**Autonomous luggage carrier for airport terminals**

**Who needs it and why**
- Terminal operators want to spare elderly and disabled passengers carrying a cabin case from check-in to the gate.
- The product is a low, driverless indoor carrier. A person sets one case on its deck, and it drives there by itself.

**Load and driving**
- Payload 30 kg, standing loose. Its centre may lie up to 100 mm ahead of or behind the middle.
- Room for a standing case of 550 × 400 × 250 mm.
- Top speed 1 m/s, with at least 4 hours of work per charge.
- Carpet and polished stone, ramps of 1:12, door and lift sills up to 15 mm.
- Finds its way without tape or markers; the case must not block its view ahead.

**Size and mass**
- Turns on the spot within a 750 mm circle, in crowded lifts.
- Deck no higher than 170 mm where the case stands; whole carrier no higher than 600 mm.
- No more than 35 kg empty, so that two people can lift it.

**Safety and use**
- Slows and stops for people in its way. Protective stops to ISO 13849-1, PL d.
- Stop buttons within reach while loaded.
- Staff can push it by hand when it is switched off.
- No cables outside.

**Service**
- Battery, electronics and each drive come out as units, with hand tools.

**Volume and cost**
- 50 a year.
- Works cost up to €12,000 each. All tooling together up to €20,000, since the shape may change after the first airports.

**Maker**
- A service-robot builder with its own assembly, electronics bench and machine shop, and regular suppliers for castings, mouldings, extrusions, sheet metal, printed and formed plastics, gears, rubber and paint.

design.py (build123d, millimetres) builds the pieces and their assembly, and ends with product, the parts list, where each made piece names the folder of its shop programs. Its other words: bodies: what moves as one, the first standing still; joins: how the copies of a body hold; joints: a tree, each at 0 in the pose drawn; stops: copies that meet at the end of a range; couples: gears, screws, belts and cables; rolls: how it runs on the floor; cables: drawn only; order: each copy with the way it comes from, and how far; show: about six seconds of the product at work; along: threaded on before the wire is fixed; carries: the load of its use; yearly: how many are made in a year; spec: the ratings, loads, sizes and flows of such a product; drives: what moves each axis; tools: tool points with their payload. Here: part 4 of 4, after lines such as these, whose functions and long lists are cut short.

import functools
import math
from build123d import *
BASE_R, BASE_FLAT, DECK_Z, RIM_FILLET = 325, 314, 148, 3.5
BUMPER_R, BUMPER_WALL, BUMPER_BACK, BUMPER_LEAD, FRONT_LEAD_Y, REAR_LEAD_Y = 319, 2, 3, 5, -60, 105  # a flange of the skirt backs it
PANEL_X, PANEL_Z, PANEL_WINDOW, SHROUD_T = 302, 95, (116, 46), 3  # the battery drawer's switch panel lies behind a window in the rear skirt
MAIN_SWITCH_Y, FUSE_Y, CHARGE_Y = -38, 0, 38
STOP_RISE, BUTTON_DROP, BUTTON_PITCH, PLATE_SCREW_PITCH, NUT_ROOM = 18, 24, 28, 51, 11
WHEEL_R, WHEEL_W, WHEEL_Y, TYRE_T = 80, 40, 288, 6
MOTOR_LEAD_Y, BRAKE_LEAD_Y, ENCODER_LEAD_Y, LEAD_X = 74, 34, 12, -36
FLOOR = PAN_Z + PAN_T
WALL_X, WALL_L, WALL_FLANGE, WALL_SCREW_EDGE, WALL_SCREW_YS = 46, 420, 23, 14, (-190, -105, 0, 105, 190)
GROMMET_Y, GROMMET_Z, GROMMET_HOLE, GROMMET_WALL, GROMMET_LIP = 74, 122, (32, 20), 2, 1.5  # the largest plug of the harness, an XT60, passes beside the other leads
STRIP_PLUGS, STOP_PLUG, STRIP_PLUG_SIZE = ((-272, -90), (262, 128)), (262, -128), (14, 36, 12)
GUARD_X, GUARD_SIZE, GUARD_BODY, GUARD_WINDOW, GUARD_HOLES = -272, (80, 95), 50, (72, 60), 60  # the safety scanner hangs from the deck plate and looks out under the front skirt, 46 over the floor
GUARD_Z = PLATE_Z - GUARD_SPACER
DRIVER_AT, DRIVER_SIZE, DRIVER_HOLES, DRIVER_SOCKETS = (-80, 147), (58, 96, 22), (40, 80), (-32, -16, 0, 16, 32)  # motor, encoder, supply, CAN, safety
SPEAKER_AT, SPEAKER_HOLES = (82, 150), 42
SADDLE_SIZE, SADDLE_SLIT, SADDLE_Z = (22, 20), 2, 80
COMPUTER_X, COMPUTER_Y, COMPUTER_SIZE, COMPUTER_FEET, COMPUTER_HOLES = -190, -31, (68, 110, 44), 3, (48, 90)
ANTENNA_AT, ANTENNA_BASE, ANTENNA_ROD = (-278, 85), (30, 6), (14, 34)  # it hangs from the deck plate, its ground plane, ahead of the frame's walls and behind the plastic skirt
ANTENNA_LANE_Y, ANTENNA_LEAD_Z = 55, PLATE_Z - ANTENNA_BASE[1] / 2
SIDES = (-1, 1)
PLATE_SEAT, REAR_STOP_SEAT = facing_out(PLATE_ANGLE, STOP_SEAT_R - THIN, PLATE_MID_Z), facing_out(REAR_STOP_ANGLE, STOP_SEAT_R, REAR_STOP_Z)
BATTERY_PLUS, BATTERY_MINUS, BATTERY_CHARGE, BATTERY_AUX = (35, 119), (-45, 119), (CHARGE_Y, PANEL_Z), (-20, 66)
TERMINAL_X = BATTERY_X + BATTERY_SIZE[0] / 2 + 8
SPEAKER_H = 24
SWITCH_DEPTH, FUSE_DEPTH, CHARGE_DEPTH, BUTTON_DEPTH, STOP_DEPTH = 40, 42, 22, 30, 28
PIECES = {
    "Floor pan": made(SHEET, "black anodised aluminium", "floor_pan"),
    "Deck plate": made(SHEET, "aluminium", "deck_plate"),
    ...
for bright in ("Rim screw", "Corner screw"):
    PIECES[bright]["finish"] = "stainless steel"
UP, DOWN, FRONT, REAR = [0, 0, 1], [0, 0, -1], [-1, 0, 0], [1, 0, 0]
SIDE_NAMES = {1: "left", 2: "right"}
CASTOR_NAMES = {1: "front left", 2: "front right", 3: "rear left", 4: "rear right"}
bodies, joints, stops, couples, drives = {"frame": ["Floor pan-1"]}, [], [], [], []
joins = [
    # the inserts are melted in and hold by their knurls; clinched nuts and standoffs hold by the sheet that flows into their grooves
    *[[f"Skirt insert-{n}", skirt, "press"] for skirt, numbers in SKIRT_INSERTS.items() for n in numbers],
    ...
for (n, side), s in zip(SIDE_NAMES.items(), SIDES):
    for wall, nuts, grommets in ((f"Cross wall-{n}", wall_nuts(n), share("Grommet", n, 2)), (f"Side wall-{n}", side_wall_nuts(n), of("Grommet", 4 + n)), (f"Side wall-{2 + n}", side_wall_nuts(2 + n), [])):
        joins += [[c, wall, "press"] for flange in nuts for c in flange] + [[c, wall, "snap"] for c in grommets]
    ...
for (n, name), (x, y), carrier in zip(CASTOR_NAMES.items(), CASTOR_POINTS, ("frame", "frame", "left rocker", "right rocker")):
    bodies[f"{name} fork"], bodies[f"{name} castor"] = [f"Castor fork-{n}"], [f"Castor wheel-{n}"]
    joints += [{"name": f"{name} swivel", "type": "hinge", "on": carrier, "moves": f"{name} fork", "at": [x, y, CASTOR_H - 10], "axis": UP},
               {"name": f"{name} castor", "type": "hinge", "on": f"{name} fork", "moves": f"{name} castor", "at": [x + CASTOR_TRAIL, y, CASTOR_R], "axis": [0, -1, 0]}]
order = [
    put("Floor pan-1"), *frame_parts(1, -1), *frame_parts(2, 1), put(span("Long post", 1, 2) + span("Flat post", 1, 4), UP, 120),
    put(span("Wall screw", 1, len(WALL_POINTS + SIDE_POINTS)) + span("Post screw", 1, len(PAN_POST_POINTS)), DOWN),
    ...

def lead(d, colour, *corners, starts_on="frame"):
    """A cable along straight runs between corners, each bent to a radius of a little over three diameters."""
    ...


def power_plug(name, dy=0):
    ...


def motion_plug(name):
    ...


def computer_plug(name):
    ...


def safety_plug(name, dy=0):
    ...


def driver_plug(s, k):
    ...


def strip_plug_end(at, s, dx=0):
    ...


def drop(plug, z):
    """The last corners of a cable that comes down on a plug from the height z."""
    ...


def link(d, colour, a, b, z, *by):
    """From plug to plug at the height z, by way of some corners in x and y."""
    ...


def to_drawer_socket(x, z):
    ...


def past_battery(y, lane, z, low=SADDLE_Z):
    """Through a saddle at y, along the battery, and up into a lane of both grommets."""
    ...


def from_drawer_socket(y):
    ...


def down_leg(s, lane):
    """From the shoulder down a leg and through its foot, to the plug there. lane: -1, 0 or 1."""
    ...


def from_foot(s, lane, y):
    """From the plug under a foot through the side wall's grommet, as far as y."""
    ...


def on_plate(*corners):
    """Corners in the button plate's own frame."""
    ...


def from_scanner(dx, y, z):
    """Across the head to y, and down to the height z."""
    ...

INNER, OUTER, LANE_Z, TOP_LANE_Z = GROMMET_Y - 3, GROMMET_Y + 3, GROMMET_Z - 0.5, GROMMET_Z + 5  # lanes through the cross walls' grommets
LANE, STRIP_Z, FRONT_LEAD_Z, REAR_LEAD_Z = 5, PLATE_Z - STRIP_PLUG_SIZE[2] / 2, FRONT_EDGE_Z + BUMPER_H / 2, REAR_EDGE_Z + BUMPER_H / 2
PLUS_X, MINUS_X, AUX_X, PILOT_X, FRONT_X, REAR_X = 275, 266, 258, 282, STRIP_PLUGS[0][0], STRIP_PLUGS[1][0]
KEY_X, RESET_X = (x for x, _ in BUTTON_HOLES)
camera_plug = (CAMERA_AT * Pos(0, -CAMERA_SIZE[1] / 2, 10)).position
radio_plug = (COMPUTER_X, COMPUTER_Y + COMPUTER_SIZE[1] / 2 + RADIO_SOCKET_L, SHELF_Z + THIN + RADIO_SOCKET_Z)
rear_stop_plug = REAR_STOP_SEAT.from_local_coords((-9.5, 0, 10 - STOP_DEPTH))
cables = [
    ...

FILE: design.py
    link(4.2, "red", (PLUS_X, FUSE_Y, PANEL_Z - 6.5), (PLUS_X, MAIN_SWITCH_Y, PANEL_Z - 9.5), 68),
    lead(4.2, "red", (PLUS_X, MAIN_SWITCH_Y - 9.5, PANEL_Z), *to_drawer_socket(PLUS_X, PANEL_Z)),
    lead(4.2, "black", (TERMINAL_X, *BATTERY_MINUS), (MINUS_X, *BATTERY_MINUS), *to_drawer_socket(MINUS_X, BATTERY_MINUS[1])),
    lead(2, "red", (TERMINAL_X, *BATTERY_AUX), (AUX_X, *BATTERY_AUX), *to_drawer_socket(AUX_X, BATTERY_AUX[1])),
    lead(4.5, "black", (PANEL_X - CHARGE_DEPTH, *BATTERY_CHARGE), (TERMINAL_X, *BATTERY_CHARGE)),
    lead(2, "white", *drop((PILOT_X, CHARGE_Y, PANEL_Z - 6.5), 62)[::-1], *to_drawer_socket(PILOT_X, 62)),
    # in the frame
    *[lead(4.2, colour, *from_drawer_socket(y), *past_battery(y, -lane, LANE_Z), (-WALL_X - 2, -lane, LANE_Z), *drop(power_plug("battery", dy), LANE_Z))
      for colour, y, lane, dy in (("red", -78.5, INNER, 3.6), ("black", -83, OUTER, -3.6))],
    lead(3.5, "white", *from_drawer_socket(-87.5), *past_battery(-87.5, -GROMMET_Y - 8, LANE_Z), (-WALL_X - 15, -GROMMET_Y - 8, LANE_Z), *drop(power_plug("drawer"), LANE_Z)),
    lead(4, "grey", *drop((*SPEAKER_AT, FLOOR + SPEAKER_H), 100)[::-1], (SPEAKER_AT[0], INNER, 100), (62, INNER, LANE_Z), (-54, INNER, LANE_Z), (-70, 40, LANE_Z), (-112, 32, LANE_Z), (-132, 30, 114), (-175, 26, 114),
         *drop(computer_plug("speaker"), 114)),
    # each skirt's own leads hang in a loop, so that it can be drawn off and unplugged
    lead(4, "yellow", (-math.sqrt(BUMPER_R**2 - FRONT_LEAD_Y**2), FRONT_LEAD_Y, FRONT_LEAD_Z), (FRONT_X - 10, FRONT_LEAD_Y, FRONT_LEAD_Z), (FRONT_X, -130, 90), (FRONT_X, -130, STRIP_Z), strip_plug_end(STRIP_PLUGS[0], -1)),
    lead(4, "yellow", strip_plug_end(STRIP_PLUGS[0], 1), (FRONT_X, -52, STRIP_Z), (-200, -62, 132), *drop(safety_plug("front strip"), 132)),
    lead(4, "yellow", (math.sqrt(BUMPER_R**2 - REAR_LEAD_Y**2), REAR_LEAD_Y, REAR_LEAD_Z), (REAR_X + 10, REAR_LEAD_Y, REAR_LEAD_Z), (REAR_X + 10, REAR_LEAD_Y, 105), (REAR_X, 170, 105), (REAR_X, 170, STRIP_Z),
         strip_plug_end(STRIP_PLUGS[1], 1)),
    lead(4, "yellow", strip_plug_end(STRIP_PLUGS[1], -1), (REAR_X, 82, STRIP_Z), *past_battery(82, GROMMET_Y, TOP_LANE_Z), (-65, GROMMET_Y, TOP_LANE_Z), *drop(safety_plug("rear strip"), TOP_LANE_Z)),
    lead(4, "yellow", rear_stop_plug, rear_stop_plug - 8 * REAR_STOP_SEAT.x_dir, (REAR_X, -170, 100), (REAR_X, -170, STRIP_Z), strip_plug_end(STOP_PLUG, -1)),
    lead(4, "yellow", strip_plug_end(STOP_PLUG, 1, -3), (REAR_X - 3, -86, STRIP_Z), *past_battery(-86, -OUTER, TOP_LANE_Z, SADDLE_Z + 6), (-60, -OUTER, TOP_LANE_Z), (-100, -30, 133), *drop(safety_plug("stop", -5), 133)),
    lead(3, "black", strip_plug_end(STOP_PLUG, 1, 3), (REAR_X + 3, -79, STRIP_Z), *past_battery(-79, -INNER, TOP_LANE_Z, SADDLE_Z + 6), (-58, -INNER, TOP_LANE_Z), (-58, 40, 114), *drop(power_plug("rear stop"), 114)),
    lead(5, "yellow", (GUARD_X + GUARD_SIZE[0] / 2, -20, GUARD_Z - 6), (-222, -20, GUARD_Z - 6), (-195, -20, 124), *drop(safety_plug("scanner"), 124)),
    link(3.5, "yellow", power_plug("safety"), safety_plug("board"), 120),
    link(4, "red", power_plug("computer"), computer_plug("supply"), 113, (-112, -34)),
    link(5, "grey", motion_plug("link"), power_plug("link"), 84),
    link(3.5, "grey", motion_plug("serial"), computer_plug("serial"), 109, (-175, 20)),
    lead(3, "black", (ANTENNA_AT[0], ANTENNA_AT[1] - ANTENNA_BASE[0] / 2, ANTENNA_LEAD_Z), (ANTENNA_AT[0], ANTENNA_LANE_Y, ANTENNA_LEAD_Z), *drop((COMPUTER_X, ANTENNA_LANE_Y, radio_plug[2]), ANTENNA_LEAD_Z), radio_plug),
    # from the plugs under the feet
    lead(4.5, "blue", *from_foot(-1, -1, -78), *drop(computer_plug("scanner"), GROMMET_Z)),
    lead(4, "black", *from_foot(-1, 0, -76), (-165, -66, 118), *drop(computer_plug("camera"), 118)),
    lead(3.5, "red", *from_foot(-1, 1, -80), *drop(power_plug("scanner"), GROMMET_Z)),
    lead(4, "blue", *from_foot(1, -1, 45), (-156, 10, GROMMET_Z), *drop(safety_plug("reset"), GROMMET_Z)),
    lead(4, "yellow", *from_foot(1, 0, 45), *drop(safety_plug("stop", 5), GROMMET_Z)),
    lead(3, "black", *from_foot(1, 1, 78), *drop(power_plug("release"), GROMMET_Z)),
    # in the arch, down to those plugs
    lead(4.5, "blue", *from_scanner(5, -130, 414), *down_leg(-1, -1)),
    lead(3.5, "red", *from_scanner(17, -128, 404), *down_leg(-1, 1)),
    lead(4, "black", camera_plug, camera_plug + Vector(0, -25, 0), (-264, -150, 390), *down_leg(-1, 0)),
    lead(4, "blue", *on_plate((RESET_X, -BUTTON_DROP - 6.5, -16), (RESET_X, -BUTTON_DROP - 22, -16)), *down_leg(1, -1)),
    lead(4, "yellow", *on_plate((0, STOP_RISE - 9.5, -22), (0, -BUTTON_DROP - 18, -22)), *down_leg(1, 0)),
    lead(3, "black", *on_plate((KEY_X, -BUTTON_DROP - 6.5, -25), (KEY_X, -BUTTON_DROP - 18, -25)), *down_leg(1, 1)),
    lead(2, "black", *on_plate((KEY_X, 6.5 - BUTTON_DROP, -18), (KEY_X - 3, STOP_RISE, -18), (-9.5, STOP_RISE, -18))),
]
for side, s, can, safe in zip(SIDE_NAMES.values(), SIDES, ([(-105, 40), (-105, -76), (-84, -86)], [(-100, 86)]), ([(-104, -76, 117), (-90, -84, 108)], [(-95, 60, 117), (-90, 84, 108)])):
    cables += [
        lead(6, "orange", (LEAD_X, s * MOTOR_LEAD_Y, WHEEL_R), (DRIVER_AT[0], s * MOTOR_LEAD_Y, WHEEL_R), *drop(driver_plug(s, 0), WHEEL_R), starts_on=f"{side} rocker"),
        lead(4, "green", (LEAD_X, s * ENCODER_LEAD_Y, WHEEL_R), (DRIVER_AT[0] - 8, s * ENCODER_LEAD_Y, WHEEL_R), (DRIVER_AT[0], s * 45, 90), *drop(driver_plug(s, 1), 90), starts_on=f"{side} rocker"),
        lead(3, "black", (LEAD_X, s * BRAKE_LEAD_Y, WHEEL_R), *drop(power_plug(f"{side} brake"), WHEEL_R), starts_on=f"{side} rocker"),
        link(6, "red", power_plug(f"{side} driver"), driver_plug(s, 2), 98, (DRIVER_AT[0] + 2, s * 72)),
        link(3.5, "violet", motion_plug(f"{side} driver"), driver_plug(s, 3), 104, *can),
        lead(3.5, "yellow", *drop(safety_plug(f"{side} driver"), 117)[::-1], *safe, (-88, s * 96, 108), *drop(driver_plug(s, 4), 108))]

product = {
    "name": "Autonomous luggage carrier",
    "yearly": 50,
    "pieces": PIECES,
    "bodies": bodies,
    "joins": joins,
    "joints": joints,
    "stops": stops,
    "couples": couples,
    "drives": drives,
    "rolls": {"along": FRONT, "wheels": [[f"{side} wheel", f"Tyre-{n}"] for n, side in SIDE_NAMES.items()] + [[f"{name} castor", f"Castor wheel-{n}"] for n, name in CASTOR_NAMES.items()]},
    "tools": [{"on": "Deck cover-1", "at": [0, 0, DECK_Z], "payload_kg": 30}],
    "carries": [{"on": ["Deck cover-1"], "newtons": 300}],
    "cables": cables,
    "order": order,
    "show": [
        {"move": {"roll": 900}, "seconds": 2.2},
        {"move": {"roll": 980}, "seconds": 1},
        {"move": {"roll": 930, **{f"{name} swivel": 180 for name in CASTOR_NAMES.values()}}, "seconds": 1.5},
        {"move": {"roll": 880}, "seconds": 1.5}],
    "spec": {"grams": 30000, "volts": 25.6, "watts": 74, "run_hours": 4},
}
